**Kick-off: self-propelled walk-behind floor scrubber-dryer**

Our supermarket and warehouse customers clean wet aisles by day, among shoppers. They need a battery machine that scrubs, picks the water up again and moves itself, while a person walks behind and steers. We plan 2,000 a year at a factory cost of no more than €1,300.

**Work**
- It drives the standard 510 mm disc brush that customers already stock.
- It carries 55 litres of clean solution and holds at least as much dirty water. The floor must be safe to walk on behind it.
- It travels at 4 km/h or more and works two hours on a charge.
- It climbs, descends and stops on a 5 % ramp with full solution and the brush raised.

**Power**
- 24 V, with 1,350 W of rated motor power in all.
- It takes the 12 V 100 Ah blocks that our depots hold: 330 x 172 x 215 mm, 30.5 kg, M8 terminals. A depot must be able to lift them out without removing bodywork.

**Size and mass**
- At most 1,400 mm long, 950 mm wide and 1,200 mm high, for goods lifts and aisles.
- At most 200 kg with batteries and no water, for tail lifts.

**Operator**
- Raising the brush takes no more than 200 N.
- The handle bears 300 N, pushed or pulled.
- The machine stops when the operator lets go, and has an emergency stop. IEC 60335-2-72 applies.

**Environment**
- Indoors, 5 to 40 °C, with standing water, alkaline detergent and daily knocks against shelving.

Layout, materials, processes and suppliers are open.

## Design

### What the loads are
The mass budget is 180 kg with batteries; 55 litres make it 235 kg. On a 5 % ramp, gravity takes 235 × 9.81 × 0.05 = 115 N. Rolling at an assumed 2 % takes 46 N, so the wheels must give 161 N.

The brush head is estimated at 21 kg, or 206 N. Driven against a wall, the nose takes the wheels' peak push of 60 N·m / 0.1 m = 600 N. A knock at speed can be harder, and is to be tested.

### Fitting water and batteries into 1,400 mm

| Choice | Taken | Alternative | Why it loses |
|---|---|---|---|
| Propulsion | Driven axle behind the brush | Tilted brush that pulls the machine | No thrust once the brush is raised; the ramp needs 161 N |
| Batteries | In a bay through the lower tank | On top of the lower tank | 61 kg sits 372 mm higher, which lifts the full machine's centre of mass by up to 97 mm, so the nose dips sooner |
| Brush suspension | Two arms and a levelling link | Deck fixed to the arms | 25 mm of wear tilts it 4.5°, or 40 mm across the brush |
| Pick-up | Trailing, swings 29° each way | Fixed | In a 1 m turn, a blade 442 mm behind the axle moves 24° askew |
| Large shells | Rotomoulded | Injection-moulded halves, welded | Large steel tools and a long wet seam, against the €1,300 aim at 2,000 a year |

The solution tank wraps round the 360 x 354 mm bay. The recovery tank lies on top and hinges on the left. The brush stands 17 mm right of centre, so its edge reaches 24 mm further out than the body's widest point on that side.

### Drive without tipping forward
A bought transaxle has a 300 W motor, 25:1 gears, a differential and a spring brake. It gives 20 N·m in all, or 200 N at the 200 mm wheels, against the 161 N needed. At 120 rpm the speed is 0.2π × 120 = 75 m/min, or 4.5 km/h.

With full solution and the brush up, the centre of mass is estimated 42 mm behind the axle and 354 mm high. The nose dips when slope and braking together pass 42/354 = 0.12 g. Slowing over 1.6 s takes 0.08 g, which makes 0.13 g on the ramp and is too much. The controller therefore takes 2.5 s: 0.05 g, or 0.10 g on the ramp, with a 1.6 m stop. A full recovery tank carries its water higher, so this sum must also be made for it before release.

### Keeping the brush flat
The 320 mm arms turn on a 16 mm shaft, from 25 mm down to 50 mm up. A 262 mm link runs 106 mm above them. At full wear its front end moves back 1.2 mm and the arms' ends 1.0 mm, so the deck tilts only 0.2/106 rad, or 0.1°. The head rests on its own weight.

A bought 550 W gearmotor gives 30 N·m at 150 rpm. With friction of 0.5 at a mean radius of 0.2 m, the brush needs 206 × 0.5 × 0.2 = 21 N·m.

The pedal's pad is 494 mm from the shaft, so lifting takes 206 × 320/494 = 133 N. The pedal latches sideways in a notch of the frame's rear plate. If the lower pedal lug carries the pedal's tilt alone, a 6 mm plate reaches about 440 MPa, above the steel's 235 MPa. The lug is therefore 12 mm thick, for 440 × (6/12)² = 110 MPa.

Against a wall, the 600 N push at the deck's rim acts 97 mm below the arm pivots. The link carries 600 × 97/106 = 550 N. It stands over the right arm, which therefore takes 550 + 600 × 156/278 = 887 N. If a post catches the deck's right edge instead, it takes up to 550 + 600 × 424/278 = 1,465 N. The shaft's bending stress is then at most 1,465 × 28.5 / 402 = 104 MPa, under the 303 steel's yield of about 190 MPa.

### Getting the water back
Two curved rubber blades wipe at least 800 mm, against a 590 mm bristle ring round the brush. The front blade is notched to let water in. The beam pulls out rearwards from two hand knobs if it catches. A hand lever lifts the squeegee through a Bowden cable and goes past dead centre to hold it.

A 500 W blower hangs in a pocket under the recovery tank, and a float shuts its intake. At 0.12 bar, the air presses on the 376 x 224 mm lid opening with about 940 N, which holds the lid down while the machine works. The same load asks for an 8 mm tank wall and three floor ribs. Whether these and the 3 mm lid bear it without buckling isn't shown yet, and must be worked out and tested.

### Pieces, materials and processes

| Pieces | Material | Process | What it asks of the shape |
|---|---|---|---|
| Tanks, lid, front cover, console | HDPE | Rotomoulding | Even walls of 3 to 8 mm, rounded edges, flank relief that draws |
| Frame, arms, pedal, deck brackets, carrier, electrical box | Mild steel S235 | Laser cutting, folding, sawing; welding where joined; powder coat | Flat blanks, bend radius of one thickness |
| Deck, squeegee beam | Aluminium A380 | Die casting, then drilling; the deck's seat is milled | Draft and 4 mm main walls |
| Drive boss and star, squeegee support brackets, nut plates | Mild steel S235, zinc plated | Turning; laser cutting, folding; boss and star welded | Broached keyway in the boss |
| Lift shaft, pivot sleeves | Stainless 303 | Turning | Round bar |
| Lift bushes | Acetal | Turning | Seat and bore in one chucking |
| Bail | Stainless 304 | Wire bending | One 6 mm rod |
| Blades | Natural rubber | Die cutting | Flat strips of 3 and 4 mm |
| Blade cores | PP | Laser cutting | 20 mm plate |
| Skirt | EPDM | Rubber moulding | One ring |
| Fill cap, hub caps | PP | Injection moulding | Thin walls |

Screw threads in the tanks are brass inserts in blind bosses, spin-welded so that the wall stays shut. Transaxle, gearmotor, blower, brush, wheels, casters, batteries, valves and switches are bought.

### Power, cables and hoses that must move
The motors draw about 29, 21 and 16 A, or 66 A together, behind an 80 A fuse. Breakers of 35, 25 and 20 A guard them one by one.

The brush cable follows the lift yoke with slack. The blower's cable loops at the hinge side. The suction hose lies in one loop between the rear pillars, which pays out as the tank opens. Leads to the rear cover have service loops.

Squeezing the bail enables brush, water and drive. The stop button drops the main contactor, and the spring brake falls in.

### Building it and opening it
1. Weld and coat the frame; fit yoke, pedal, levelling link and squeegee links.
2. Bolt on the solution tank, then transaxle, casters and wheels.
3. Fit the bench-built brush head, front cover and squeegee.
4. Lower in the batteries; add console, bail and rear cover.
5. Hinge on the recovery tank with its blower, tie its tether, then fit the lid and its cord.

For a battery change, the empty recovery tank opens 85°. The blower sits 50 mm right of the middle, so its motor then stands about 240 mm above the seam. The 223 mm tall blocks come out under it. The tank's tether runs 105 mm ahead of the bay, since across the bay it would bar the front block's way. Its slack folds once into the 46 mm wide groove of the tank's front floor rib. At 85° the squeezed seal alone would have to keep the lid on, so a rubber cord lies over the lid, hooked on an anchor at either side.

### Check against the brief
- **510 mm brush, 24 V, 1,350 W:** met; 300 + 550 + 500 W.
- **55 litres clean, as much dirty:** to be tested by filling; estimated at 55 and 61 litres.
- **Floor safe to walk on:** to be tested.
- **4 km/h:** met, 4.5 km/h.
- **Two hours:** missed at full load; 100 Ah / 66 A is 1.5 h at best. Level scrubbing misses too: it takes about 29 × 21/30 + 21 + 16 × 46/200 = 45 A, or 90 Ah in two hours, more than 100 Ah lead-acid blocks give at such a draw. Lighter work is to be tested. Full load needs 132 Ah, but two more blocks make 241 kg: will the buyer accept a shorter run?
- **5 % ramp:** the climb is met, 200 N against 161 N. A steady descent is to be tested. Letting go at full speed downhill adds up to 0.10 g, under the estimated 0.12 g. The wheel loads are to be weighed first, as a centre of mass 6 mm further forward uses up that margin. Stopping is missed all the same: an emergency stop can dip the nose on to the brush, even on the level. The spring brake's torque must be worked out for every filling, to hold the ramp's 115 N without lifting the casters.
- **Size:** met; 1,254 x 857 x 1,054 mm, and at most 433 mm to either side as the squeegee swings.
- **200 kg:** budgeted at 180 kg, to be weighed.
- **Batteries:** the two blocks fit the bay. Lifting them out is to be tested: they clear the opened tank and its tether. Whether the tether's slack falls into its groove as the tank shuts is to be tested too.
- **Raising effort:** met; the foot force is 133 N, and the lower pedal lug stays at 110 MPa even if it carries the tilt alone.
- **300 N on the handle:** to be tested; the loop is hollow HDPE.
- **Stop on release, emergency stop, IEC 60335-2-72:** provided for, to be tested.
- **Water, detergent, temperature and knocks:** to be tested.
- **€1,300:** not costed; a priced parts list has to come first. Rotomoulded shells, laser-cut steel and bought drives serve it; two die-casting tools work against it at this volume.

The model that follows doesn't have the spring brake's torque yet; that, the tipping sum for a full recovery tank, the priced parts list and the buyer's answer on the running time hold up its release.

design.py (build123d, millimetres) builds the pieces and their assembly, and ends with product, the parts list, where each made piece names the folder of its shop programs. Its other words: bodies: what moves as one, the first standing still; joins: how the copies of a body hold; joints: a tree, each at 0 in the pose drawn; stops: copies that meet at the end of a range; loops: pins that close a linkage; couples: gears, screws, belts and cables; followers: pushed along until they touch; rolls: how it runs on the floor; springs: their two ends; cables: drawn only; order: each copy with the way it comes from, and how far; show: about six seconds of the product at work; along: threaded on before the wire is fixed; carries: the load of its use; yearly: how many are made in a year; spec: the ratings, loads, sizes and flows of such a product; drives: what moves each axis; tools: tool points with their payload. Part 1 of 5:

FILE: design.py
"""Walk-behind floor scrubber with a 510 mm disc brush and powered wheels.

The nose points to -x, the hinged flank is -y, and the origin lies on the floor under the drive axle.
"""

import math
from functools import cache

from build123d import *


# ---------------------------------------------------------------- Body
HALF_WIDTH, WIDEST_X, FLANK_R = 248, -20, 7500  # the flanks are one arc in plan
BROW_Y, CROWN = 195, 20  # nose and top are crowned between two 45 degree bevels
BROW = [(-447, 180), (-441, 360), (-407, 539), (-368, 640), (-298, 768), (-200, 857), (-60, 909), (110, 932), (300, 938), (620, 925)]
BELLY_Z, SEAM_Z, SEAM_FRONT_Z, SEAM_GAP = 216, 594, 640, 3
STEP_X = (-262, -247)  # top and foot of the seam's step
COLUMN_X, COLUMN_Z = 423, 828
BACK = [(365, BELLY_Z, 14), (480, 492, 500), (516, 675, 300), (506, COLUMN_Z, 12)]  # the rear of the pillars, from the side
TANK_BACK = [(COLUMN_X, 833, 40), (353, 998)]  # the room for the rear of the recovery tank
SHOULDER = ((508, -232, 738), (423, -232, 842))  # the slanted edge of each pillar
TANK_WALL, RECOVERY_WALL, SHELL_WALL, LID_WALL = 5, 8, 4, 3  # the recovery tank bears the blower's full vacuum
EDGE_R, BUILD_UP = 8.5, 1.3  # the powder builds up a little in corners
SOLUTION_SLANT, RECOVERY_SLANT = 25, 35  # each tank's mould opens on this slant, so that the flanks' relief draws
SWOOSH_DEPTH, ISLAND_SINK, ISLAND_Z, ISLAND_DRAFT = 10, 2.5, 410, 0.015  # the island and the groove's floor lean in as they rise
SWOOSH = (  # outer rim, outer foot, inner foot and inner rim of the C-shaped groove in each flank
    [(560, 810), (417, 805), (115, 746), (-93, 646), (-194, 560), (-220, 470), (-192, 388), (-90, 344), (140, 331), (404, 316), (560, 307)],
    [(560, 784), (428, 778), (179, 718), (6, 614), (-80, 542), (-98, 487), (-70, 438), (66, 395), (230, 367), (423, 346), (560, 334)],
    [(560, 765), (431, 755), (301, 720), (196, 661), (126, 596), (102, 535), (125, 476), (200, 427), (300, 399), (443, 381), (560, 373)],
    [(560, 744), (424, 722), (305, 677), (216, 621), (168, 569), (157, 524), (184, 479), (269, 438), (362, 418), (442, 409), (560, 401)],
)
ARCH_Z = 232
ARCH = [(-115, ARCH_Z, 300), (-25, ARCH_Z, 200), (36, 238, 90), (78, BELLY_Z, 25)]  # the belly rises over the wheels
COVER_Z, COVER_GAP = 360, 3
COVER_EDGE = [(-262, 224, 14), (-284, COVER_Z, 62), (-520, COVER_Z)]  # the seam round the front cover
COVER_BACK_X, COVER_BACK_Y, COVER_CORNER = -426, 206, (150, -390)  # the cover's inner faces
LAMP_X, LAMP_Z, LAMP_HOLE, LAMP_FLARE = -454, 293, (146, 36), 12
FILL_X, FILL_D, FILL_CAP_R, FILL_GRIP = -336, 50, 33, (44, 18, 11)
NOSE_BOSS_X, NOSE_BOSS_R, NOSE_BOSS_LEAN = -382, 100, 9  # the swelling under the filler
NOSE_PANEL = [(-88, 0, 22), (88, 0, 22), (121, 215), (-121, 215)]  # the sunk panel under the filler, across and up its slope
NOSE_PANEL_FOOT, NOSE_PANEL_LEAN, NOSE_PANEL_DEPTH, NOSE_PANEL_R = (-441, 477), 18.5, 13, 14
NICHE_X, NICHE_LEAN, NICHE_HALF = -278, 5.5, (104, 115)  # the niche over the filler: back wall, half widths at back and front
GRIP_X, GRIP_H, GRIP_DEPTH, GRIP_R = (124, 272), 26, 40, 5.5
BAY_X, BAY_HALF, BAY_R = (-70, 290), 177, 20  # the battery bay goes right through the solution tank
BAY_CROWN, CORE_DRAFT = 2300, 3  # the bay's end walls fall away from the mould's parting on this radius, and the motor room's lean in
MOTOR_ROOM_X, MOTOR_ROOM_HALF, MOTOR_ROOM_Z = (-330, -112), 165, 456  # room for the brush motor and the lift arms
SLOT_X, SLOT_HALF = 325, 120  # room for hoses, pedal and electrics between the pillars
DUCT_Y, DUCT_W, DUCT_DEPTH = 38, 84, 56  # the way for exhaust and cables from the bay to the slot
HINGE_X, HINGE_Y, HINGE_L, HINGE_D, HINGE_PIN_D = (-62, 252), -249, 82, 10, 5
HINGE_Z = SEAM_Z + SEAM_GAP / 2
HINGE_PAD = (90, 16)  # length and height of the pads above and below each hinge
HINGE_SCREW_Y, HINGE_FINGER = -212, 20
SEAT_PADS = [(-150, 205), (330, 185)]  # the shut recovery tank rests on rubber feet there
TANK_OPEN = 85
LID_X, LID_HALF, LID_H, LID_R = (-90, 338), 138, 13, (134, 70)
LID_RIM, LID_PLUG, LID_SEAL, LID_SQUEEZE = 26, 20, 6, 2.5  # the sponge seal gives 30% of its width
BLOWER_AT, BLOWER_ROOM_D, BLOWER_ROOM_Z = (150, 50), 164, 625  # right of the middle, so that the batteries lift out under it when the tank is open
FLOOR_RIB_X, FLOOR_RIB = (-175, -90, -5), (46, 330, 22)  # hollow ribs across the recovery tank's floor: width, length and depth

# ---------------------------------------------------------------- Console
HANDLE_X, HANDLE_D = 492, 33
HANDLE = [(0, 852), (216, 852, 26), (216, 897, 50), (122, 1026, 80), (0, 1040, 400)]  # half of the loop's centre line (y, z)
SPOKE_Z, SPOKE_D, SPOKE_HALF = 937, 28, 186
TRAY_T = 3
POD_Z, POD_X, POD_HALF, POD_TOP, POD_R = COLUMN_Z + TRAY_T, (471, 562), 140, 1008, 12
PANEL_LEAN = 15

PANEL_HALF, PANEL_V, PANEL_CROWN, PANEL_T, PANEL_HOLE = 116, (11, 132), 16, 2, ((-94, 94), (32, 122))
GASKET_W, GASKET_T, GASKET_SQUEEZED = 6, 3, 2  # the sponge gasket under the panel
BOARD, BOARD_V, BOARD_T, BOARD_HOLE, BOARD_GAP = (100, 76), 77, 1.6, (45, 33), 6
KEYS, GAUGE = [(u, -10) for u in (-30, -10, 10, 30)], [(u, 8) for u in (-12, -4, 4, 12)]  # on the board
BOARD_PLUGS = {"harness": (0, -30), "stop": (40, 18), "key": (-40, 10), "knob": (40, -12), "bail": (-40, -12)}  # on its back
KEY_SWITCH, STOP_BUTTON, SPEED_KNOB = (-73, 77), (73, 98), (73, 55)
BAIL_X, BAIL_Z, BAIL_D, BAIL_LEAN, BAIL_PULL = 467.8, 852, 6, 12.5, 14
BAIL = [(210, 0, 16), (212, 36, 40), (122, 172, 60), (0, 185, 400)]  # half of the bow (y, height)
BAIL_END_Y, BAIL_CRANK, BAIL_CRANK_LEAN, BAIL_HEEL, SADDLE_Y = 60, 36, 22, 20, 82.5
BAIL_SWITCH_Z = 880

# ---------------------------------------------------------------- Electrical box
BOX_X, BOX_HALF, BOX_Z, BOX_T, BOX_LIP = (430, 545), 117, (618, 826), 2.5, 28
TRAY_EAR = ((440, 478), 178)
CHEEK_BOLT, COVER_SCREW_AT = (486, 632), [(529, z) for z in (640, 800)]
NUT_PLATE, NUT_PLATE_AT, NUT_PLATE_HOLE = (70, 68, 8), (514, 96), 20  # inside the console, over its floor
BUSBAR_AT, CONTROLLER_AT, SOCKET_AT = (62, 797), (-52, 690), (-76, 702)
CONTACTORS = [(72, 738), (72, 672), (15, 672)]  # main, brush, vacuum
BREAKER_AMPS = {"Traction": 20, "Vacuum": 25, "Brush": 35, "Charge": 15, "Control": 5}
BREAKERS = {name: (-32, 672 + 30 * k) for k, name in enumerate(BREAKER_AMPS)}  # in the rear cover
BOX_DUCTS, BOX_DUCT_D = [(500, -94), (515, 92)], 36  # where the harness and the supply pass the box's floor
LEVER_AT, LEVER_CRANK, LEVER_L, LEVER_W, LEVER_TURN, LEVER_STOP_R = (25, 722), 23, 95, 26, 195, 48
DRAIN_AT, DRAIN_Z = (589, -118), 778  # where the drain hose's end hangs
DRAIN_SHANK, DRAIN_MOUTH = 42, 39  # the holder is a fork: the end's shank sits in it, and once that is lifted, the 38 hose slips out of its mouth

# ---------------------------------------------------------------- Chassis
WHEEL_D, WHEEL_W, WHEEL_Y, RIM_D, WHEEL_HUB_D, WHEEL_RIBS = 200, 50, 213, 158, 66, 10
AXLE_Z = WHEEL_D / 2
SHAFT_D, KEY_W, KEY_L = 20, 6, 28  # DIN 6885 key on the wheel and brush shafts
HUB_CAP_D = 58
HUB_CAP_SEAT, HUB_CAP_SPIGOT, HUB_CAP_LIP, HUB_CAP_BEAD = 50, 6, 2.5, 0.5
FRAME_X, FRAME_HALF, FRAME_T, SILL_Z, SILL_T = (-88, 245), 170, 5, 122, 8
FRAME_Z = SILL_Z + SILL_T
TANK_BOLT_X, TANK_BOLT_Y, RAIL, RAIL_T = (-60, 215), 198, (43, 26), 4  # the angles that carry the solution tank
BEARER = (52, 30, ARCH_Z - BELLY_Z)  # it spreads the full tank's weight under each wheel arch
BATTERY_PLATE_T = 6
BAY_Z = BELLY_Z + BATTERY_PLATE_T
AXLE_BOLTS = [(x, 149) for x in (-32, 32)]
CASTER_AT, CASTER_D, CASTER_TRAIL, CASTER_HOLES = (203, 132), 80, 25, 26
TAIL_T, TONGUE_HALF, TONGUE_Z = 5, 110, 94  # the frame's rear plate
TAIL_X = FRAME_X[1] - TAIL_T
WATER_Y, WATER_Z, WATER_D, HARNESS_AT, HARNESS_D = -146, 168, 20, (-101, 180), 44  # where the water hose and the harness pass it
HARNESS_CLIP_D, HARNESS_CLIP_Z, HARNESS_CLIP_EAR = 36, 262, 28
VALVE_X, SOLENOID_X, PLUG_AT = 335, 185, (335, -194)
BATTERY, BATTERY_X = (172, 330, 215), (22, 198)

# ---------------------------------------------------------------- Deck lift
LIFT_Z, ARM_L, ARM_H, ARM_T, ARM_Y, PLAY = 174, 320, 30, 8, 135, 0.4
LIFT_RANGE = (-4.5, 9)  # 25 down, to follow a worn brush or a hollow floor, and 50 up
END_PLAY = 0.6  # of pins and shafts, for folded and welded pieces with their coat
YOKE_TUBE, YOKE_WALL, LIFT_SHAFT_D, LIFT_BUSH_D = 40, 3, 16, (20, 30)
LINK_FRONT, LINK_REAR, LINK_H, LINK_POST = (-400, 280), (-138, 280), 26, (27, 6)  # the link keeps the deck level within 0.2 degrees while it scrubs
LINK_SLOT = 3  # its rear pivot is clamped in a slot, to level the brush
SLEEVE_D, SLEEVE_BORE = 16, 10.2  # as wide as the nut's face
PIN_D, LUG, LUG_HOLE = 12, (38, 30, 6), 23
PEDAL_LUG_T = 12  # the lower pedal lug can carry the pedal's tilt alone
PEDAL_Y, PEDAL_SKEW, PEDAL_TUBE, PEDAL_WALL, PEDAL_SHIFT = 37, 8, 25, 2.5, (-0.4, 2.5)  # it runs out to the right, clear of the suction hose's sweep
PEDAL_PIN_X = YOKE_TUBE / 2 + LUG_HOLE
PEDAL, PEDAL_LAP, PEDAL_REACH, PEDAL_Z = (-15, 280), 45, 480, 325  # from its pin: the tube's ends, the riser's lap on it, and the pad
RISER_T, RISER_H = 8, 27  # the riser is a thin plate, which passes between the suction hose and the right pillar
PEDAL_PAD, PEDAL_EYE_X, EYE_D, WEB_ANCHOR_Y = (60, 56, 4), 107, 12, 151
ANCHOR_EYE, LONG_EYE, SPRING_SPAN, SPRING_D, SPRING_WIRE = 11, 29, 126, 16, 2

# ---------------------------------------------------------------- Brush head
DECK_AT, DECK_WALL = (-332, 17), 4
DECK_TOP, DECK_EDGE, DECK_RIM, DECK_LIP = (85, 138), (259, 121), (263.5, 77), (268, 4)  # (r, z); the lip is (r, thickness)
DECK_SEAT, DECK_BORE, GEARBOX_BOLT_R = (78, 140), 56, 52
DECK_PAD_X = {-1: (-371, -267), 1: (-378, -245)}  # the left and the right pad
DECK_PAD_Y, DECK_PAD_Z, DECK_SCREWS = (96, 139), 143, [(-354, 110), (-284, 110)]
DECK_SLOT_R, DECK_SLOT_W, DECK_SLOT_ANGLES = (91, 136), (14, 9), (14, 27, 40, 53)
DECK_RIBS = [(0, 60), (35, 60), (-35, 60), (180, 60), (120, 150), (-120, 150), (150, 150), (-150, 150)]  # angle, inner end
DECK_ROLLER, DECK_ROLLER_Z, DECK_BLEND = (0, 226), 109, 2.5
NOZZLE_AT = (55, -88)
BRACKET_T = 4
SKIRT = [(264.2, 84.5), (274, 84.5, 6), (276, 68, 8), (283, 60, 10), (288, 37)]  # its outside (r, z)
SKIRT_WALL, BRISTLE_FOOT, BRISTLE_TUFTS = 3.5, (295, 8), 120
BRUSH_D, BRUSH_Z, BRUSH_PLATE_D = 510, (50, 68), 490
DRIVE_LUG_R, DRIVE_Z, DRIVE_T, DRIVE_HUB = 72, 56, 6, (50, 56)
BRUSH_COUNTER_X, BRUSH_MOTOR_X, BRUSH_STAGES = 52, 89, (60 / 14, 56 / 13)
AXLE_COUNTER, AXLE_MOTOR, AXLE_STAGES = (49.5, -4), (92, -8), (54 / 12, 72 / 13)  # from the axle
ROLLER_D, ROLLER_H = 74, 26

# ---------------------------------------------------------------- Squeegee
SQUEEGEE_X = 442  # the rear face of the front blade, on the centre line
FRONT_R, REAR_R, BLADE_GAP, BLADE_T, BLADE_H = 590, 510, 38, (3, 4), 65  # the blades seal on the beam's roof, and press together at their tips
FRONT_C, REAR_C = -FRONT_R, BLADE_GAP - REAR_R  # the centres of the two blades
TIP_ANGLE, BLADE_OVERHANG, BLADE_CORNER = 42.6, (1, 1.8), 4  # angles about the front blade's centre
ROOF_R, ROOF_X = 600, 48  # the rear edge of the beam's roof
BEAM_Z, BEAM_WALL, BEAM_ROOF = (26, 70), 4, 5
BLADE_SQUEEZE = 0.15  # at the channel's mouth; its draft squeezes each blade by 0.55 at the top of the core
CORE_Z, CORE_Y, BLADE_PIN_Y, BLADE_PIN_W, BLADE_SLOT_W = (36, 56), (22, 365), (70, 180, 285), 5, 9
DAM_Y = (40, 345)  # ribs that shut the room over each core
BLADE_NOTCHES = (5, 16, 27, 36)
CLAMP_Y, WING_Y, END_ROLLER, ROLLER_SEAT = 118, 212, (613, 39.7), 4  # the roller's radius and angle about the front blade's centre
NECK_D, NECK_Z, NECK_BORE, NECK_FLARE = (49, 45), (95, 125), 38, (37, 88)  # the neck's foot flares along the beam: half width and top
CARRIER_T, CARRIER_HALF = 5, 150
SUPPORT_REACH, SUPPORT_RISE, SUPPORT_W, SUPPORT_D = 58, 38, 44, 44
SWIVEL_X, SWIVEL_Z, SWING = FRAME_X[1] + LUG_HOLE, (105.5, 166.5), 29
POST, POST_WALL, SWIVEL_L, SWIVEL_NOSE = 30, 3, 80, 48  # the block's nose reaches through the tail plate, and stops the swing there
TRAIL_X, TRAIL_Z, TRAIL_L, TRAIL_DROP, TRAIL_T, TRAIL_R = SWIVEL_X + 20, (118, 154), 100, 25, 3, 11  # the parallel links
TRAIL_ANGLE = math.degrees(math.asin(TRAIL_DROP / TRAIL_L))
CARRIER_POST_X = TRAIL_X + TRAIL_L * math.cos(math.radians(TRAIL_ANGLE))
CENTRING_X, CENTRING_Y = 262, (55, 28)  # the centring springs' front anchors
LIFT_PIN_X, CABLE_ARM, CABLE_ARM_Z = 63, (24, 5), 210  # the lift cable's pin on the link, and the arm that takes its sheath

# ---------------------------------------------------------------- Air and dirty water
PIPE_D, PIPE_WALL, PIPE_BOSS = 38, 2, (46, 56)  # hole and flange of the spin-welded boss
INLET_AT, INLET_Z, OUTLET_AT, OUTLET_Z = (351, -12), (545, 860), (351, -70), (545, SEAM_Z + SEAM_GAP + RECOVERY_WALL)
INLET_BEND_R, BASKET_D, BASKET_H = 45, 90, 100
STANDPIPE_Z = (BLOWER_ROOM_Z - 3, 838)  # the float shuts at 61 litres, below the inlet's mouth and the drain hose's cap
BLOWER_D, BLOWER_RING, BLOWER_PLATE, BLOWER_BOLT_R, BLOWER_BOLT_TURN = 145, (91, 140, 6), (280, 3), 128, 30
BLOWER_PEG_R, BLOWER_PEG_D = 82, 6  # on a lug of the blower; it goes through the plate, and keeps the exhaust's aim
HORN_D, HORN_AT, HORN_L, HORN_TURN = 40, (-52, 570), 100, 13  # the blower's exhaust points through the duct
SILENCER_D, SILENCER_REACH, SILENCER_FOOT = 48, 222, 518
FLOAT_REACH, FLOAT_D, FLOAT_LIFT = 72, 44, 40

# ---------------------------------------------------------------- Threads in the plastic shells
G_HALF, G_HALF_PITCH = 20.955, 1.814  # G1/2 pipe thread
INSERTS = {5: (7, 17), 6: (9, 19), 8: (11, 23)}  # thread: diameter and length of the tanks' brass inserts, and of the dry shells' rivet nuts
BOSSES = {5: (12, 18), 6: (14, 20), 8: (17, 25)}  # thread: hole and countersink of the blind HDPE boss round each insert in a tank
PORTS = {G_HALF: (27, 36), 12: (18, 24)}  # thread: hole and flange of the spin-welded bosses
PORT_FLANGE, PORT_THREAD, PORT_SEAL = 3, 14, (2, 1.6)  # the seal free, and squeezed

# ================================================================ Drawing aids
def outline(corners, grow=0.0):
    """A closed outline through corners (u, v) or (u, v, radius), grown by an even distance."""
    points = [Vector(c[0], c[1]) for c in corners]
    sense = math.copysign(1, sum(a.cross(b).Z for a, b in zip(points, points[1:] + points[:1])))
    bends = []
    for k, point in enumerate(points):
        come, go = (point - points[k - 1]).normalized(), (points[(k + 1) % len(points)] - point).normalized()
        turn = math.atan2(come.cross(go).Z, come.dot(go))
        out = Vector(come.Y + go.Y, -come.X - go.X) * (sense / (1 + come.dot(go)))
        tip = point + out * grow
        radius = (corners[k][2] if len(corners[k]) > 2 else 0) + grow * sense * math.copysign(1, turn)
        if radius < 0.05 or abs(turn) < 1e-4:
            bends.append((tip, None, tip))
            continue
        leg = radius * math.tan(abs(turn) / 2)
        bends.append((tip - come * leg, tip + (go - come).normalized() * radius * (1 / math.cos(turn / 2) - 1), tip + go * leg))
    edges = []
    for (start, middle, end), following in zip(bends, bends[1:] + bends[:1]):
        if middle is not None:
            edges.append(Edge.make_three_point_arc(start, middle, end))
        if (following[0] - end).length > 1e-5:
            edges.append(Edge.make_line(end, following[0]))
    return Face(Wire(edges))


def oblong(u, v, radius=0):
    """The corners of a rectangle that spans the ranges u and v."""
    return [(u[0], v[0], radius), (u[1], v[0], radius), (u[1], v[1], radius), (u[0], v[1], radius)]


def about(half, middle=0):
    return middle - half, middle + half


def both_sides(half):
    """The corners of an outline that is symmetric about u = 0."""
    return half + [(-c[0], *c[1:]) for c in reversed(half) if c[0]]


def polar(radius, angle):
    return radius * math.cos(math.radians(angle)), radius * math.sin(math.radians(angle))


def swung(u, v, angle, pivot=(0, 0)):
    """The place of a point (u, v) on an arm that is turned about a pivot."""
    c, s = polar(1, angle)
    return pivot[0] + u * c - v * s, pivot[1] + u * s + v * c


def plane_at(axis, level):
    """The sketch plane square to an axis. Its (u, v) are (y, z), (x, z) or (x, y)."""
    return {"x": Plane.YZ.offset(level), "y": Plane.XZ.offset(-level), "z": Plane.XY.offset(level)}[axis]


WAY = {"x": Vector(1, 0, 0), "y": Vector(0, 1, 0), "z": Vector(0, 0, 1)}


def prism(axis, span, corners, mode=Mode.ADD, grow=0.0):
    """Extrudes an outline along an axis over a span."""
    return extrude(plane_at(axis, span[0]) * outline(corners, grow), span[1] - span[0], dir=WAY[axis], mode=mode)


def block(x, y, z, radius=0, mode=Mode.ADD):
    return prism("z", z, oblong(x, y, radius), mode)


def rods(axis, span, d, places=((0, 0),), mode=Mode.ADD):
    """Extrudes circles at places (u, v) along an axis over a span."""
    discs = [plane_at(axis, span[0]) * Pos(*place) * Face(Wire.make_circle(d / 2)) for place in places]
    return extrude(discs, span[1] - span[0], dir=WAY[axis], mode=mode)


def holes(axis, span, d, places=((0, 0),)):
    return rods(axis, span, d, places, Mode.SUBTRACT)


def turned(section, mode=Mode.ADD, at=Location()):
    """Revolves a section of corners (r, z) about the z axis of a place."""
    return revolve(at * (Plane.XZ * outline(section)), Axis(at.position, at.z_axis.direction), mode=mode)


def tapered(lower, upper, mode=Mode.ADD):
    """A straight loft between two placed outlines."""
    return loft([lower, upper], ruled=True, mode=mode)


def toward(point, way, spin=0):
    """A place whose z axis points that way."""
    turn = {"+z": (0, 0, 0), "-z": (180, 0, 0), "+x": (0, 90, 0), "-x": (0, -90, 0), "+y": (-90, 0, 0), "-y": (90, 0, 0)}[way]
    return Pos(*point) * Rot(*turn) * Rot(0, 0, spin)


def pocket(corners, floor, mouth, radius, grow):
    """A moulded pocket along z with a rounded floor, grown by a wall."""
    sign = math.copysign(1, floor - mouth)
    with BuildPart() as tool:
        prism("z", (mouth, floor + sign * grow), corners, grow=grow)
        fillet(tool.edges().group_by(Axis.Z)[-1 if sign > 0 else 0], radius + grow)
    return tool.part


def drilled(places, d, depth):
    """Holes that go down the z axis of each place."""
    extrude([place * Pos(0, 0, -depth) * Face(Wire.make_circle(d / 2)) for place in places], depth + 1, mode=Mode.SUBTRACT)


def lifted(places, by):
    return [place * Pos(0, 0, by) for place in places]


def mirrored(places):
    """Places (u, v) on the left and on the right."""
    return [(u, side * v) for side in (-1, 1) for u, v in places]


def bends_of(corners):
    """For each inner corner (x, y, z, radius) of a run: where its arc starts, peaks and ends, and the headings before and after."""
    points, arcs = [Vector(c[:3]) for c in corners], []
    for before, point, after, corner in zip(points, points[1:], points[2:], corners[1:]):
        come, go = (point - before).normalized(), (after - point).normalized()
        half = math.radians(come.get_angle(go)) / 2
        leg = corner[3] * math.tan(half)
        arcs.append((point - come * leg, point + (go - come).normalized() * corner[3] * (1 / math.cos(half) - 1), point + go * leg, come, go))
    return arcs


def bent_run(corners):
    """The centre line of a bent rod or tube."""
    edges, last = [], Vector(corners[0][:3])
    for start, peak, end, _, _ in bends_of(corners):
        edges += [Edge.make_line(last, start), Edge.make_three_point_arc(start, peak, end)]
        last = end
    return Wire([*edges, Edge.make_line(last, corners[-1][:3])])


def angle_section(corner, reach, rise, t):
    """The section of a sheet folded at a right angle, with an inner radius of one thickness. Corner is the outer corner."""
    (u, v), du, dv = corner, math.copysign(t, reach), math.copysign(t, rise)
    return [(u + reach, v), (u, v, 2 * t), (u, v + rise), (u + du, v + rise), (u + du, v + dv, t), (u + reach, v + dv)]


def channel_section(half, top, foot, t):
    """The section of a channel that opens from top toward foot."""
    inner = top + math.copysign(t, foot - top)
    return [(half, foot), (half, top, 2 * t), (-half, top, 2 * t), (-half, foot), (t - half, foot), (t - half, inner, t), (half - t, inner, t), (half - t, foot)]


def square_tube(size, wall):
    """The section of a cold-formed square tube."""
    outer, inner = (outline(oblong(about(size / 2), about(size / 2), 1.5 * wall), -inset) for inset in (0, wall))
    return Face(outer.outer_wire(), [inner.outer_wire()])


def cone(place, z, d, draft=2, mode=Mode.ADD):
    """A drafted boss or pin at (x, y): d across at z[0], narrowing toward z[1]."""
    slim = abs(z[1] - z[0]) * math.tan(math.radians(draft))
    return turned([(0, z[0]), (d / 2, z[0]), (d / 2 - slim, z[1]), (0, z[1])], mode, Pos(*place))


def drafted(corners, z, draft=2, mode=Mode.ADD, grow=0.0):
    """A drafted prism: the outline at z[0], narrowing toward z[1]."""
    slim = abs(z[1] - z[0]) * math.tan(math.radians(draft))
    return tapered(plane_at("z", z[0]) * outline(corners, grow), plane_at("z", z[1]) * outline(corners, grow - slim), mode)


def hexagon(flats):
    return [polar(flats / math.sqrt(3), 60 * k) for k in range(6)]


def sector(radius, start, end):
    return [(0, 0), *(polar(radius, start + (end - start) * k / 2) for k in range(3))]


# ================================================================ The skin. Each shape takes a wall, and then gives the room inside that wall.
def flank_y(x):
    return HALF_WIDTH - FLANK_R + math.sqrt(FLANK_R**2 - (x - WIDEST_X) ** 2)


def brow_section(y, out):
    """The side outline at y, standing out from the brow line by an even distance."""
    brow, steps = Edge.make_spline([(x, y, z) for x, z in BROW]), 24
    points = [brow @ (k / steps) + (brow % (k / steps)).cross(WAY["y"]) * out for k in range(steps + 1)]
    first, last = points[0], points[-1]
    base = [last, Vector(last.X, y, 100), Vector(first.X, y, 100), first]
    return Wire([Edge.make_spline(points, parameters=list(range(steps + 1))), *(Edge.make_line(a, b) for a, b in zip(base, base[1:]))])


@cache
def crown(wall=0):
    reach = HALF_WIDTH + 12
    return Solid.make_loft([brow_section(y, CROWN * (1 - (y / BROW_Y) ** 2) - wall) for y in (-reach, 0, reach)])


@cache
def skin(wall=0):
    reach = HALF_WIDTH + 8
    with BuildPart() as body:
        with BuildSketch(Plane.XY.offset(BELLY_Z - 25)):
            with BuildLine():
                left, right = (ThreePointArc([(x, side * (flank_y(x) - wall)) for x in (-500, WIDEST_X, 550)]) for side in (-1, 1))
                Line(left @ 0, right @ 0)
                Line(left @ 1, right @ 1)
            make_face()
        extrude(amount=800)
        add(crown(wall), mode=Mode.INTERSECT)
        bevels = [brow_section(y, BROW_Y - abs(y) - wall * math.sqrt(2)) for y in (-reach, -150, 150, reach)]
        add(Solid.make_loft(bevels, ruled=True), mode=Mode.INTERSECT)
    return body.part


def island_sink(z):
    return ISLAND_SINK + (z - ISLAND_Z) * ISLAND_DRAFT


@cache
def swoosh(wall=0):
    """The relief in the left flank: two ramps and a floor between four rails, and the island that they enclose."""
    steps, rails = 36, []
    for points, depth in zip(SWOOSH, (None, SWOOSH_DEPTH, SWOOSH_DEPTH, 0)):
        curve = Edge.make_spline([(x, (0 if depth is None else depth + island_sink(z)) - flank_y(x), z) for x, z in points])
        rails.append([curve @ (k / steps) for k in range(steps + 1)])
    rows = []
    for k, row in enumerate(zip(*rails)):
        run = [rail[min(k + 1, steps)] - rail[max(k - 1, 0)] for rail in rails]
        moved = []
        for i, point in enumerate(row):
            normals = [run[i].cross(row[j + 1] - row[j]).normalized() for j in (max(i - 1, 0), min(i, 2))]
            first, second = (n * math.copysign(1, n.Y) for n in normals)
            shift = (first + second) * (wall / (1 + first.dot(second)))
            moved.append(point + Vector(shift.X if 0 < k < steps else 0, shift.Y, shift.Z))
        outer, inner = moved[0] + (moved[0] - moved[1]) * 0.15, moved[3] + (moved[3] - moved[2]) * 0.15
        rows.append([Vector(outer.X, -300, outer.Z), outer, moved[1], moved[2], inner, Vector(inner.X, -300, inner.Z)])
    edges = [Edge.make_spline(list(rail), parameters=list(range(steps + 1))) for rail in zip(*rows)]
    sides = [Face.make_surface_from_curves(a, b) for a, b in zip(edges, edges[1:] + edges[:1])]
    with BuildPart() as tool:
        with BuildSketch(Plane.XY.offset(ISLAND_Z - 100)):
            with BuildLine():
                arc = ThreePointArc([(x, island_sink(ISLAND_Z - 100) + wall - flank_y(x)) for x in (-100, 200, 555)])
                Polyline(arc @ 1, (555, -295), (-100, -295), arc @ 0)
            make_face()
        extrude(amount=520, dir=(0, ISLAND_DRAFT, 1))
        prism("y", (-310, -200), [((row[2].X + row[3].X) / 2, (row[2].Z + row[3].Z) / 2) for row in rows], Mode.INTERSECT)
        add(Solid(Shell([*sides, *(Face(Wire.make_polygon(rows[k])) for k in (0, -1))])).fix())
    return tool.part


def cut_swooshes(wall):
    add(swoosh(wall), mode=Mode.SUBTRACT)
    add(swoosh(wall).mirror(Plane.XZ), mode=Mode.SUBTRACT)


ACROSS = about(300)
SEAM = [(-520, SEAM_FRONT_Z), (STEP_X[0], SEAM_FRONT_Z, 16), (STEP_X[1], SEAM_Z, 20), (395, SEAM_Z, 25), (COLUMN_X, 668, 80)]
BELLY = [*COVER_EDGE[::-1], *ARCH]


def rim_radius(wall, outside=EDGE_R):
    """The radius of a rounded edge, outside or inside its wall."""
    return max(outside - wall, outside / 4) + BUILD_UP if wall else outside


def round_rim(body, wall, outside=EDGE_R):
    """Rounds the edges that the last cut has made."""
    fillet(body.edges(Select.NEW), rim_radius(wall, outside))


def blend_roots(body, wall):
    """The wall's inner face runs round the root of what was last added."""
    if wall:
        fillet(body.edges(Select.NEW), wall)


def slice_off(body, plane, radius):
    """Cuts away what lies over a plane, and rounds the cut's edges."""
    split(bisect_by=plane, keep=Keep.BOTTOM)
    fillet(body.faces().filter_by(plane).sort_by(Axis(plane.origin, plane.z_dir))[-1].edges(), radius)


def hinge_pads(side, wall):
    """The raised pads beside the hinges: side is 1 above the seam and -1 below it."""
    seam, face, reach = HINGE_Z + side * SEAM_GAP / 2, HINGE_Y + HINGE_D / 2 + 0.5, 36
    (length, height), inward = HINGE_PAD, face + reach
    foot, brow = (rim_radius(wall) - 0.5, 6) if 2 * wall < height else (3.5, 2)  # a thick wall leaves little room inside the pad
    with BuildPart() as pad:
        prism("z", sorted((seam + side * wall, seam + side * 80)), both_sides([(length / 2, face, 12), (length / 2 + reach, inward)]), grow=-wall)
        fillet([edge for edge in pad.edges().group_by(Axis.Z)[0 if side > 0 else -1] if edge.center().Y < inward - wall - 1], foot)
        slice_off(pad, Plane((0, face, seam + side * height), z_dir=(0, -1, side)).offset(-wall), brow)
    for x in HINGE_X:
        add(Pos(x, 0) * pad.part)


NOSE_PLANE = Plane((NOSE_PANEL_FOOT[0], 0, NOSE_PANEL_FOOT[1]), x_dir=(0, -1, 0), z_dir=Vector(-1, 0, 0).rotate(Axis.Y, NOSE_PANEL_LEAN))


@cache
def nose_recess(wall=0):
    """The sunk panel under the filler, less the boss round the filler's neck."""
    with BuildPart() as tool:
        floor = outline(NOSE_PANEL, -NOSE_PANEL_DEPTH + 4 + 0.41 * wall)
        mouth = outline(NOSE_PANEL, 12 + 1.41 * wall)
        tapered(NOSE_PLANE.offset(-NOSE_PANEL_DEPTH - wall) * floor, NOSE_PLANE.offset(8) * mouth)
        boss = Pos(NOSE_BOSS_X + NOSE_BOSS_R, 0, SEAM_FRONT_Z) * Rot(0, NOSE_BOSS_LEAN, 0)
        turned(oblong((0, NOSE_BOSS_R - wall), about(100)), Mode.SUBTRACT, boss)
    return tool.part


BAY_PARTING = Plane((0, 0, (BELLY_Z + SEAM_Z) / 2), x_dir=(1, 0, 0), z_dir=(0, 2 * BAY_HALF, SEAM_Z - BELLY_Z - 2 * EDGE_R))  # its z axis is the bay's diagonal


def battery_bay(wall):
    """The mould parts on the bay's diagonal. Both end walls are crowned along it, so that each half draws."""
    with BuildPart() as bay:
        block((BAY_X[0] - 60, BAY_X[1] + 60), about(BAY_HALF + wall), (150, 640))
        for x, side in zip(BAY_X, (-1, 1)):
            extrude(BAY_PARTING * Pos(x + side * BAY_CROWN, 0) * Face(Wire.make_circle(BAY_CROWN - wall)).rotate(Axis.Z, 90), 400, both=True, mode=Mode.SUBTRACT)
        fillet([edge for edge in bay.edges() if edge.bounding_box().size.Z > 100], BAY_R + wall)
    return bay.part


@cache
def solution_tank_body(wall=0):
    with BuildPart() as body:
        add(skin(wall))
        cut_swooshes(wall)
        block((-600, -300), ACROSS, (SEAM_FRONT_Z + 5, 1000), mode=Mode.SUBTRACT)
        add(nose_recess(wall), mode=Mode.SUBTRACT)
        fillet([edge for edge in body.edges(Select.NEW) if edge.center().Z < SEAM_FRONT_Z], NOSE_PANEL_R - wall)
        prism("y", ACROSS, [*BELLY, *BACK, (COLUMN_X, COLUMN_Z, 12), *SEAM[::-1]], Mode.INTERSECT, -wall)
        round_rim(body, wall)
        slant = math.tan(math.radians(SOLUTION_SLANT + 1))
        duct = both_sides([(DUCT_W, 700), (DUCT_W, SEAM_Z), (DUCT_W / 2 + slant * DUCT_DEPTH / 2, SEAM_Z, 14), (DUCT_W / 2 - slant * DUCT_DEPTH / 2, SEAM_Z - DUCT_DEPTH, 10)])
        prism("x", (BAY_X[1] - 30, SLOT_X + 30), [(y + DUCT_Y, *rest) for y, *rest in duct], Mode.SUBTRACT, wall)
        add(battery_bay(wall), mode=Mode.SUBTRACT)
        round_rim(body, wall)
        with BuildPart(mode=Mode.SUBTRACT) as room:
            left = [(-MOTOR_ROOM_HALF - 10 + (z - ARCH_Z) * slant, z, 20) for z in (MOTOR_ROOM_Z, 130)]
            prism("x", (MOTOR_ROOM_X[0] - 30, MOTOR_ROOM_X[1] + 30), [(MOTOR_ROOM_HALF, 130, 20), (MOTOR_ROOM_HALF, MOTOR_ROOM_Z, 20), *left], grow=wall)
            lean = math.tan(math.radians(CORE_DRAFT))
            ends = [(x + side * (z - ARCH_Z) * lean, z) for x, side in zip(MOTOR_ROOM_X, (1, -1)) for z in (100, 500)[::side]]
            prism("y", ACROSS, ends, Mode.INTERSECT, wall)
            fillet(room.edges().filter_by(Axis.X, reverse=True), 14 + wall)
        round_rim(body, wall)
        prism("z", (150, 900), oblong((SLOT_X, 600), about(SLOT_HALF), 15), Mode.SUBTRACT, wall)
        round_rim(body, wall)
        for side in (-1, 1):
            low, high = (Vector(x, -side * y, z) for x, y, z in SHOULDER)
            slice_off(body, Plane(low, z_dir=Vector(1, -side, 0).cross(high - low) * -side).offset(-wall), 5)
        hinge_pads(-1, wall)
    return body.part


def lid_outline():
    """The lid from above: a round nose and a squarer tail."""
    return [(x, side * LID_HALF, r) for side in (-1, 1) for x, r in tuple(zip(LID_X, LID_R))[::-side]]


def lid_prism(inset, mode=Mode.ADD):
    return prism("z", (860, 1000), lid_outline(), mode, -inset)


def floor_rib(x, wall):
    """The groove that makes a rib in the recovery tank's floor; its ends slope enough for the mould's slant."""
    (width, length, depth), leans = FLOOR_RIB, (math.radians(15), math.radians(RECOVERY_SLANT + 5))
    plan = lambda rise: oblong(*(about(size / 2 + wall / math.cos(lean) - rise * math.tan(lean), middle) for size, lean, middle in zip((width, length), leans, (x, 0))))
    with BuildPart() as groove:
        tapered(*(plane_at("z", SEAM_Z + SEAM_GAP + rise) * outline(plan(rise)) for rise in (-10, depth + wall)))
        fillet([edge for edge in groove.edges() if edge.center().Z > SEAM_Z], 10 + wall)
    return groove.part


@cache
def recovery_tank_body(wall=0):
    with BuildPart() as body:
        add(skin(wall))
        cut_swooshes(wall)
        niche = [(-170, -NICHE_HALF[1] - 4), (0, -NICHE_HALF[0], 6), (0, NICHE_HALF[0], 6), (-170, NICHE_HALF[1] + 4)]
        slope = Vector(0, 0, 1).rotate(Axis.Y, NICHE_LEAN)
        extrude(Pos(Vector(NICHE_X, 0, SEAM_FRONT_Z) - slope * 40) * outline(niche, wall), 320, dir=slope, mode=Mode.SUBTRACT)
        rim = [edge for edge in body.edges(Select.NEW) if edge.center().Z > SEAM_FRONT_Z]
        fillet(rim, rim_radius(wall, EDGE_R + 1.5))
        prism("y", ACROSS, [*SEAM, *TANK_BACK, (-520, TANK_BACK[-1][1])], Mode.INTERSECT, -SEAM_GAP - wall)
        round_rim(body, wall)
        room, lean = BLOWER_ROOM_D / 2 + wall * math.tan(math.radians(45 - RECOVERY_SLANT / 2)), math.tan(math.radians(RECOVERY_SLANT))
        turned([(0, 570), (room + (BLOWER_ROOM_Z + wall - 570) * lean, 570), (room, BLOWER_ROOM_Z + wall, 10 + wall), (0, BLOWER_ROOM_Z + wall)], Mode.SUBTRACT, Pos(*BLOWER_AT))
        round_rim(body, wall)
        add(pocket(oblong(GRIP_X, (HALF_WIDTH - GRIP_DEPTH - 6, 300), 10), SEAM_Z + GRIP_H, 550, 5, wall), mode=Mode.SUBTRACT)
        round_rim(body, wall, GRIP_R)
        for x in FLOOR_RIB_X:
            add(floor_rib(x, wall), mode=Mode.SUBTRACT)
            round_rim(body, wall)
        hinge_pads(1, wall)
    return body.part


def cover_inside():
    return [(x, side * y, r) for side in (1, -1) for x, y, r in [(COVER_BACK_X, COVER_CORNER[0], 20), (COVER_CORNER[1], COVER_BACK_Y, 20), (-200, COVER_BACK_Y, 0)][::side]]


@cache
def front_cover_body(wall=0):
    with BuildPart() as body:
        add(skin(wall))
        foot, (x, z, _) = BELLY_Z - COVER_GAP, COVER_EDGE[0]
        prism("y", ACROSS, [(-520, foot), (-400, foot, 300), (x, z - COVER_GAP, 14), *COVER_EDGE[1:]], Mode.INTERSECT, -COVER_GAP - wall)
        if not wall:
            fillet(body.edges(Select.NEW), SHELL_WALL)
        prism("z", (150, 400), cover_inside(), Mode.SUBTRACT, wall)
        window = oblong(about(LAMP_HOLE[0] / 2), about(LAMP_HOLE[1] / 2, LAMP_Z), 3)
        prism("x", (-500, -400), window, Mode.SUBTRACT, wall)
        flare = math.sqrt(2) * wall
        tapered(plane_at("x", LAMP_X + 1) * outline(window, flare - 1), plane_at("x", LAMP_X - 2 * LAMP_FLARE) * outline(window, flare + 2 * LAMP_FLARE), Mode.SUBTRACT)
    return body.part


@cache
def lid_body(wall=0):
    with BuildPart() as body:
        lid_prism(wall)
        add(crown(wall - LID_H), mode=Mode.INTERSECT)
        fillet(body.faces().sort_by(Axis.Z)[-1].edges(), 7 - wall)
        add(crown(-0.4 - wall), mode=Mode.SUBTRACT)
        with BuildPart():
            lid_prism(LID_RIM + LID_SEAL + wall)
            add(crown(-LID_H / 2), mode=Mode.INTERSECT)
            add(crown(LID_PLUG - wall), mode=Mode.SUBTRACT)
        fillet(body.edges(Select.NEW), 1 + wall)
    return body.part


PANEL = Plane((POD_X[1], 0, POD_Z), x_dir=(0, 1, 0), z_dir=Vector(1, 0, 0).rotate(Axis.Y, -PANEL_LEAN))  # the console's rear face


@cache
def console_body(wall=0):
    with BuildPart() as body:
        arch = both_sides([(POD_HALF, POD_Z - 20), (POD_HALF, 948, 70), (84, POD_TOP - 4, 70), (0, POD_TOP + 2, 400)])
        prism("x", (POD_X[0] + wall, POD_X[1] + 20), arch, grow=-wall)
        split(bisect_by=PANEL.offset(-wall), keep=Keep.BOTTOM)
        fillet([edge for face in body.faces() if abs(face.normal_at().X) > 0.9 for edge in face.edges() if edge.center().Z > POD_Z], POD_R - wall)
        split(bisect_by=Plane.XY.offset(POD_Z + wall))
        fillet(body.edges().group_by(Axis.Z)[0], 2 if wall else 4)
        loop = plane_at("x", HANDLE_X) * outline(both_sides(HANDLE[1:])).outer_wire()
        sweep(Plane(loop @ 0, z_dir=loop % 0) * Face(Wire.make_circle(HANDLE_D / 2 - wall)), loop)
        blend_roots(body, wall)
        rods("y", about(SPOKE_HALF), SPOKE_D - 2 * wall, [(HANDLE_X, SPOKE_Z)])
        blend_roots(body, wall)
    return body.part


# ================================================================ Rotomoulded pieces, and the places of their inserts
UNDER_TANK = SEAM_Z + SEAM_GAP
TANK_BOLTS = [toward((x, y, z), "-z") for x, z in zip(TANK_BOLT_X, (ARCH_Z, BELLY_Z)) for y in about(TANK_BOLT_Y)]
HINGE_LOWER = [toward((x + side * (HINGE_L - HINGE_FINGER) / 2, HINGE_SCREW_Y, SEAM_Z), "+z") for x in HINGE_X for side in (-1, 1)]
HINGE_UPPER = [toward((x + side * HINGE_FINGER / 2, HINGE_SCREW_Y, UNDER_TANK), "-z") for x in HINGE_X for side in (-1, 1)]
FEET = [toward((*place, UNDER_TANK), "-z") for place in SEAT_PADS]
TRAY_BOLTS = [toward((x, y, COLUMN_Z), "+z") for x, y in mirrored([(452, 138), (460, 166)])]
STAY_X, STAY_T, STAY_TOP, STAY_SIDE = -362, 3, (156, 184), (290, 328)
STAY_BOLTS = [toward((STAY_X, side * y, COVER_Z), "-z") for side in (-1, 1) for y in STAY_TOP]
COVER_BOLTS = [toward((STAY_X, side * COVER_BACK_Y, z), way) for side, way in ((-1, "+y"), (1, "-y")) for z in STAY_SIDE]
LAMP_EAR = LAMP_HOLE[0] / 2 + 12
LAMP_BOLTS = [toward((COVER_BACK_X, y, LAMP_Z), "+x") for y in about(LAMP_EAR)]
BLOWER_BOLTS = [toward((*swung(BLOWER_BOLT_R, 0, 120 * k + BLOWER_BOLT_TURN, BLOWER_AT), UNDER_TANK), "-z") for k in range(3)]
POD_BOLTS = [toward((x, y, POD_Z), "-z") for x, y in mirrored([(x, NUT_PLATE_AT[1]) for x in about(NUT_PLATE_HOLE, NUT_PLATE_AT[0])])]
CHEEK_BOLTS = [toward((CHEEK_BOLT[0], side * SLOT_HALF, CHEEK_BOLT[1]), way) for side, way in ((-1, "+y"), (1, "-y"))]
HARNESS_BOLT = toward((SLOT_X, HARNESS_AT[0] + HARNESS_CLIP_EAR, HARNESS_CLIP_Z), "+x")
POD_DUCT, POD_DUCT_D = (512, 0), 40
PANEL_SCREWS = [(u, v) for u in about(PANEL_HALF - 10) for v in (PANEL_HOLE[1][0] + 8, PANEL_HOLE[1][1] - 12)] + [(0, PANEL_HOLE[1][0] - 12), (0, PANEL_HOLE[1][1] + 12)]
PANEL_BOLTS = [PANEL.location * Pos(*place) for place in PANEL_SCREWS]
SADDLE_RISE = 14
SADDLE_BOLTS = [toward((POD_X[0], side * SADDLE_Y + y, BAIL_Z + SADDLE_RISE), "-x") for side in (-1, 1) for y in (-8, 8)]
BAIL_SWITCH = toward((POD_X[0], -BAIL_END_Y, BAIL_SWITCH_Z), "-x")
BELLY_PORTS = [toward((*place, BELLY_Z), "-z") for place in ((VALVE_X, WATER_Y), PLUG_AT)]
PORT_FACE = PORT_FLANGE + PORT_SEAL[1]
VALVE_PORT, PLUG_PORT = lifted(BELLY_PORTS, PORT_FACE)
TETHER_ANCHORS = [toward((-188, 140, SEAM_Z), "+z"), toward((FLOOR_RIB_X[0], 115, UNDER_TANK + FLOOR_RIB[2]), "-z")]  # ahead of the bay, in the groove of the front floor rib
LID_ANCHORS = [Plane((110, side * 165, 937.9), z_dir=(-0.074, side * 0.174, 1)).location for side in (-1, 1)]  # square to the crown and 0.2 proud of it, beside the lid
CORD_ANCHORS, CORD_EYE = TETHER_ANCHORS + LID_ANCHORS, 7  # short, to fit the groove
FILLER = Pos(FILL_X, 0, SEAM_FRONT_Z)
LEVEL_ENDS = [(381, 312), (468, 562)]
LEVEL_PORTS = [toward((x, -SLOT_HALF, z), "+y") for x, z in LEVEL_ENDS]
PIPE_PORTS = [toward((*INLET_AT, UNDER_TANK), "-z"), toward((*OUTLET_AT, UNDER_TANK), "-z"), toward((*BLOWER_AT, BLOWER_ROOM_Z), "-z")]

# The places of the inserts, by shell and thread
INSERTED = {
    "Solution tank": {8: TANK_BOLTS, 6: TRAY_BOLTS + STAY_BOLTS + CHEEK_BOLTS + [HARNESS_BOLT], 5: HINGE_LOWER + TETHER_ANCHORS[:1]},
    "Recovery tank": {6: BLOWER_BOLTS, 5: HINGE_UPPER + FEET + CORD_ANCHORS[1:]},
    "Front cover": {6: COVER_BOLTS, 5: LAMP_BOLTS},
    "Console": {5: PANEL_BOLTS + SADDLE_BOLTS},
}
TANKS, SHELLS = ("Solution tank", "Recovery tank"), ("Front cover", "Console")


def insert_places(hosts, d):
    return [place for host in hosts for place in INSERTED[host].get(d, [])]


def insert_holes(host):
    return [(places, *(BOSSES[d] if host in TANKS else INSERTS[d][:1])) for d, places in INSERTED[host].items()]


# Each entry: places, drill, and countersink if it has one
SOLUTION_TANK_HOLES = [*insert_holes("Solution tank"), (BELLY_PORTS, PORTS[G_HALF][0]), (LEVEL_PORTS, PORTS[12][0]), ([FILLER], FILL_D)]
RECOVERY_TANK_HOLES = [*insert_holes("Recovery tank"), (PIPE_PORTS, PIPE_BOSS[0])]
FRONT_COVER_HOLES = insert_holes("Front cover")
CONSOLE_HOLES = [*insert_holes("Console"), (POD_BOLTS, 7), ([BAIL_SWITCH], 12.5), ([toward((*POD_DUCT, POD_Z), "-z")], POD_DUCT_D)]


def hollow(body, wall, openings=()):
    """A rotomoulded shell with an even wall, and the holes that are drilled through it."""
    add(body())
    add(body(wall), mode=Mode.SUBTRACT)
    for places, d, *sink in openings:
        drilled(places, d, wall + 3)
        for mouth in sink:
            add([place * Solid.make_cone(d / 2, mouth / 2, (mouth - d) / 2, Plane.XY.offset((d - mouth) / 2)) for place in places], mode=Mode.SUBTRACT)


def make_solution_tank():
    with BuildPart() as tank:
        hollow(solution_tank_body, TANK_WALL, SOLUTION_TANK_HOLES)
    return tank.part


def make_recovery_tank():
    with BuildPart() as tank:
        hollow(recovery_tank_body, RECOVERY_WALL, RECOVERY_TANK_HOLES)
        lid_prism(LID_RIM, Mode.SUBTRACT)
    return tank.part


def make_front_cover():
    with BuildPart() as cover:
        hollow(front_cover_body, SHELL_WALL, FRONT_COVER_HOLES)
    return cover.part


def make_lid():
    with BuildPart() as lid:
        hollow(lid_body, LID_WALL)
    return lid.part


def make_console():
    with BuildPart() as console:
        hollow(console_body, SHELL_WALL, CONSOLE_HOLES)
        extrude(PANEL.offset(1) * outline(oblong(*PANEL_HOLE, 8)), SHELL_WALL + 4, dir=-PANEL.z_dir, mode=Mode.SUBTRACT)
    return console.part

# ================================================================ Standard parts. A screw bears on z = 0 and points to -z.
PITCH = {3: 0.5, 4: 0.7, 5: 0.8, 6: 1, 8: 1.25, 10: 1.5}
CLEAR = {3: 3.4, 4: 4.5, 5: 5.5, 6: 6.6, 8: 9, 10: 11}
FLATS = {5: 8, 6: 10, 8: 13, 10: 16, 12: 18}
HEX_KEY = {4: 3, 5: 4, 6: 5, 8: 6}
WASHER = {8: (8.4, 16, 1.6), 10: (10.5, 20, 2), "wide": (9, 28, 3)}  # bore, outside, thickness
CLINCH = {4: (5.4, 7.9), 5: (6.4, 8.7)}  # self-clinching nuts: hole and body
CLIP = {9: (18.5, 1.1), 12: (23, 1.3)}  # DIN 6799, by the groove's diameter: outside, thickness


def shank(d, length, top=0):
    turned([(0, top), (d / 2, top), (d / 2, 0.6 - length), (d / 2 - 0.6, -length), (0, -length)])


def hex_head(d, height):
    r = FLATS[d] / 2
    prism("z", (0, height), hexagon(FLATS[d]))
    turned([(0, 0), (r, 0), (1.16 * r, 0.1 * d), (1.16 * r, height - 0.1 * d), (r, height), (0, height)], Mode.INTERSECT)


@cache
def make_hex_bolt(d, length):
    with BuildPart() as bolt:
        hex_head(d, {6: 4, 8: 5.3, 10: 6.4}[d])
        shank(d, length)
    return bolt.part


@cache
def make_cap_screw(d, length):
    r = {4: 7, 5: 8.5, 6: 10, 8: 13}[d] / 2
    with BuildPart() as screw:
        turned([(0, 0), (r, 0), (r, 0.9 * d), (r - 0.1 * d, d), (0, d)])
        prism("z", (0.45 * d, d), hexagon(HEX_KEY[d]), Mode.SUBTRACT)
        shank(d, length)
    return screw.part


@cache
def make_button_screw(d, length):
    r, height = {3: 5.7, 4: 7.6, 5: 9.5, 6: 10.5}[d] / 2, 0.55 * d
    with BuildPart() as screw:
        turned([(0, 0), (r, 0), (r, 0.15 * height), (0.8 * r, 0.7 * height), (0.42 * r, height), (0, height)])
        prism("z", (0.4 * height, height), hexagon(0.6 * d), Mode.SUBTRACT)
        shank(d, length)
    return screw.part


@cache
def make_sunk_screw(d, length):
    with BuildPart() as screw:
        turned([(0, 0), (1.12 * d, 0), (d / 2, -0.62 * d), (0, -0.62 * d)])
        shank(d, length)
        prism("z", (-0.4 * d, 0), hexagon(0.6 * d), Mode.SUBTRACT)
    return screw.part


@cache
def make_nut(d, height, collar=0):
    """ISO 4032 or ISO 4035, or with the collar of ISO 7040."""
    with BuildPart() as nut:
        hex_head(d, height)
        if collar:
            turned([(0, height), (0.75 * d, height), (0.64 * d, height + collar), (0, height + collar)])
        holes("z", (0, 20), d)
    return nut.part


def make_dome_nut():
    with BuildPart() as nut:
        hex_head(8, 6.4)
        turned([(0, 6.4), (6.15, 6.4), (6.15, 16, 6.1), (0, 16)])
        holes("z", (0, 11), 8)
    return nut.part


@cache
def make_ring(bore, outside, height):
    """A washer, spacer, sleeve, seal or piece of pipe that stands on z = 0."""
    with BuildPart() as ring:
        rods("z", (0, height), outside)
        holes("z", (0, height), bore)
    return ring.part


def make_e_clip(groove):
    outside, t = CLIP[groove]
    with BuildPart() as clip:
        add(make_ring(groove, outside, t))
        prism("z", (0, t), [(0, -0.42 * groove), (0.5 * groove, -0.42 * groove), (outside, -groove), (outside, groove), (0.5 * groove, 0.42 * groove), (0, 0.42 * groove)], Mode.SUBTRACT)
    return clip.part


def make_clevis_pin(grip):
    """A headed pin with a groove for an E-clip just past its grip."""
    r, groove = PIN_D / 2 - 0.03, grip + CLIP[9][1] + 0.05
    with BuildPart() as pin:
        turned([(0, 3), (8, 3), (9, 2), (9, 0), (r, 0), (r, -grip), (4.5, -grip), (4.5, -groove), (r, -groove), (r, -groove - 2), (r - 1, -groove - 3), (0, -groove - 3)])
    return pin.part


@cache
def make_insert(d, wall):
    """A closed blind rivet nut as set: its shank is upset to a collar behind the wall."""
    outside, length = INSERTS[d]
    with BuildPart() as insert:
        rods("z", (-length, 0), outside)
        rods("z", (-wall - 1.5, -wall), outside + 5)
        holes("z", (-wall - 2, 0), d + 0.4)
        holes("z", (1 - length, 0), d)
    return insert.part


@cache
def make_tank_boss(d):
    """A blind HDPE plug round a brass insert. It is spin-welded flush into its countersink, so that the wall is shut again."""
    (body, head), (brass, length) = (size / 2 for size in BOSSES[d]), INSERTS[d]
    with BuildPart() as boss:
        turned([(brass / 2, 0), (head, 0), (body, body - head), (body, -length - 2), (body - 1, -length - 3), (0, -length - 3), (0, -length), (brass / 2, -length)])
    return boss.part


@cache
def make_brass_insert(d):
    outside, length = INSERTS[d]
    with BuildPart() as insert:
        turned([(d / 2 + 0.6, 0), (outside / 2, 0), (outside / 2, -length), (d / 2, -length), (d / 2, -0.6)])
    return insert.part


@cache
def make_port(d):
    """A threaded boss whose flange is spin-welded on to the tank's wall."""
    (body, flange), foot = PORTS[d], PORT_FLANGE - PORT_THREAD - 1
    with BuildPart() as port:
        turned([(d / 2, PORT_FLANGE), (flange / 2, PORT_FLANGE), (flange / 2, 0), (body / 2, 0), (body / 2, foot + 1), (body / 2 - 1, foot), (d / 2, foot)])
    return port.part


def make_port_seal(d):
    return make_ring(round(d) + 0.2, round(d) + 5, PORT_SEAL[0])


def make_hose_clip(d):
    """A worm-drive clip, drawn tight on a diameter; its screw lies at +x."""
    r = d / 2
    with BuildPart() as clip:
        rods("z", about(4.5), d + 1.4)
        block((r - 1, r + 8), about(7), about(5.5), 2)
        prism("y", (7, 13), [(r + 4 + u, v) for u, v in hexagon(7)])
        holes("z", about(6), d - 0.6)
    return clip.part


@cache
def make_cable_grommet(bore, hole, t):
    """It lines a hole in a wall from z = 0 to t."""
    r, lip = hole / 2, hole / 2 + 1.5
    with BuildPart() as grommet:
        turned([(bore / 2, -2), (r, -2), (lip, 0), (r, 0), (r, t), (lip, t), (r, t + 2), (bore / 2, t + 2)])
    return grommet.part


@cache
def make_clinch_nut(d):
    neck, body = (size / 2 for size in CLINCH[d])
    with BuildPart() as nut:
        turned([(d / 2, -0.9), (neck, -0.9), (neck, 0), (body, 0), (body, 2), (d / 2, 2)])
    return nut.part


def make_set_screw(d, length):
    with BuildPart() as screw:
        shank(d, length)
        prism("z", (-d / 2, 0), hexagon(d / 2), Mode.SUBTRACT)
    return screw.part


def keyway(start, mode=Mode.SUBTRACT, depth=3.5, height=KEY_W):
    """The seat of a DIN 6885 key in a shaft along z, or the key."""
    prism("x", (SHAFT_D / 2 - depth, SHAFT_D / 2 - depth + height), oblong(about(KEY_W / 2), (start, start + KEY_L), KEY_W / 2 - 0.01), mode)


def make_key():
    with BuildPart() as key:
        keyway(0, Mode.ADD)
    return key.part


HUB_KEYWAY, HUB_KEYWAY_W = SHAFT_D / 2 + 2.8, KEY_W + 0.06


def keyed_bore(z):
    holes("z", z, SHAFT_D + 0.02)
    block((0, HUB_KEYWAY), about(HUB_KEYWAY_W / 2), z, mode=Mode.SUBTRACT)


@cache
def make_anchor(d, length, eye=ANCHOR_EYE):
    """An anchor for a spring or cord: a stud with a hexagon, and a post with a groove under its head."""
    r, neck = 3, max(eye - 9, 1)
    with BuildPart() as anchor:
        prism("z", (0, d / 2), hexagon(FLATS[d]))
        turned([(0, 0), (d / 2 + 1, 0), (r, neck), (r, eye - 1.5), (r - 1, eye - 1.5), (r - 1, eye + 1.5), (r + 1, eye + 1.5), (r + 1, eye + 3), (0, eye + 3)])
        shank(d, length)
    return anchor.part


def make_eye_bolt():
    """DIN 444 M5 x 40; its eye's rim bears on z = 0."""
    with BuildPart() as bolt:
        rods("y", about(3), EYE_D, [(0, EYE_D / 2)])
        shank(5, 40 - EYE_D / 2, 2)
        holes("y", about(3), 5, [(0, EYE_D / 2)])
    return bolt.part


SPRING_HOOK = 3.2  # from an anchor's axis to the spring


def make_spring():
    return make_ring(SPRING_D - 2 * SPRING_WIRE, SPRING_D, SPRING_SPAN - 2 * SPRING_HOOK)


def groove_of(anchor, eye=ANCHOR_EYE):
    return (anchor * Pos(0, 0, eye)).position


def spring_between(start, end):
    """The place of a spring that is hooked at start and reaches toward end."""
    return Plane(start, z_dir=end - start).location * Pos(0, 0, SPRING_HOOK)


def make_bearing(bore, outside, width):
    """A sealed ball bearing."""
    r, big, shield = bore / 2 + 0.02, outside / 2, (outside - bore) / 8
    face = [(r, 0), (r + shield, 0), (r + shield, 0.5), (big - shield, 0.5), (big - shield, 0), (big, 0)]
    with BuildPart() as bearing:
        turned(face + [(u, width - v) for u, v in reversed(face)])
    return bearing.part


@cache
def make_shaft_seal(width):
    """DIN 3760 A 20 x 47: its lip and its rubber jacket are drawn into what they press on."""
    r, big = SHAFT_D / 2, 23.5
    with BuildPart() as seal:
        turned([(r - 0.4, 0), (r + 1.6, 0), (r + 1.6, width - 1.5), (big - 1.7, width - 1.5), (big - 1.7, 0), (big + 0.3, 0), (big + 0.3, width), (r - 0.4, width)])
    return seal.part
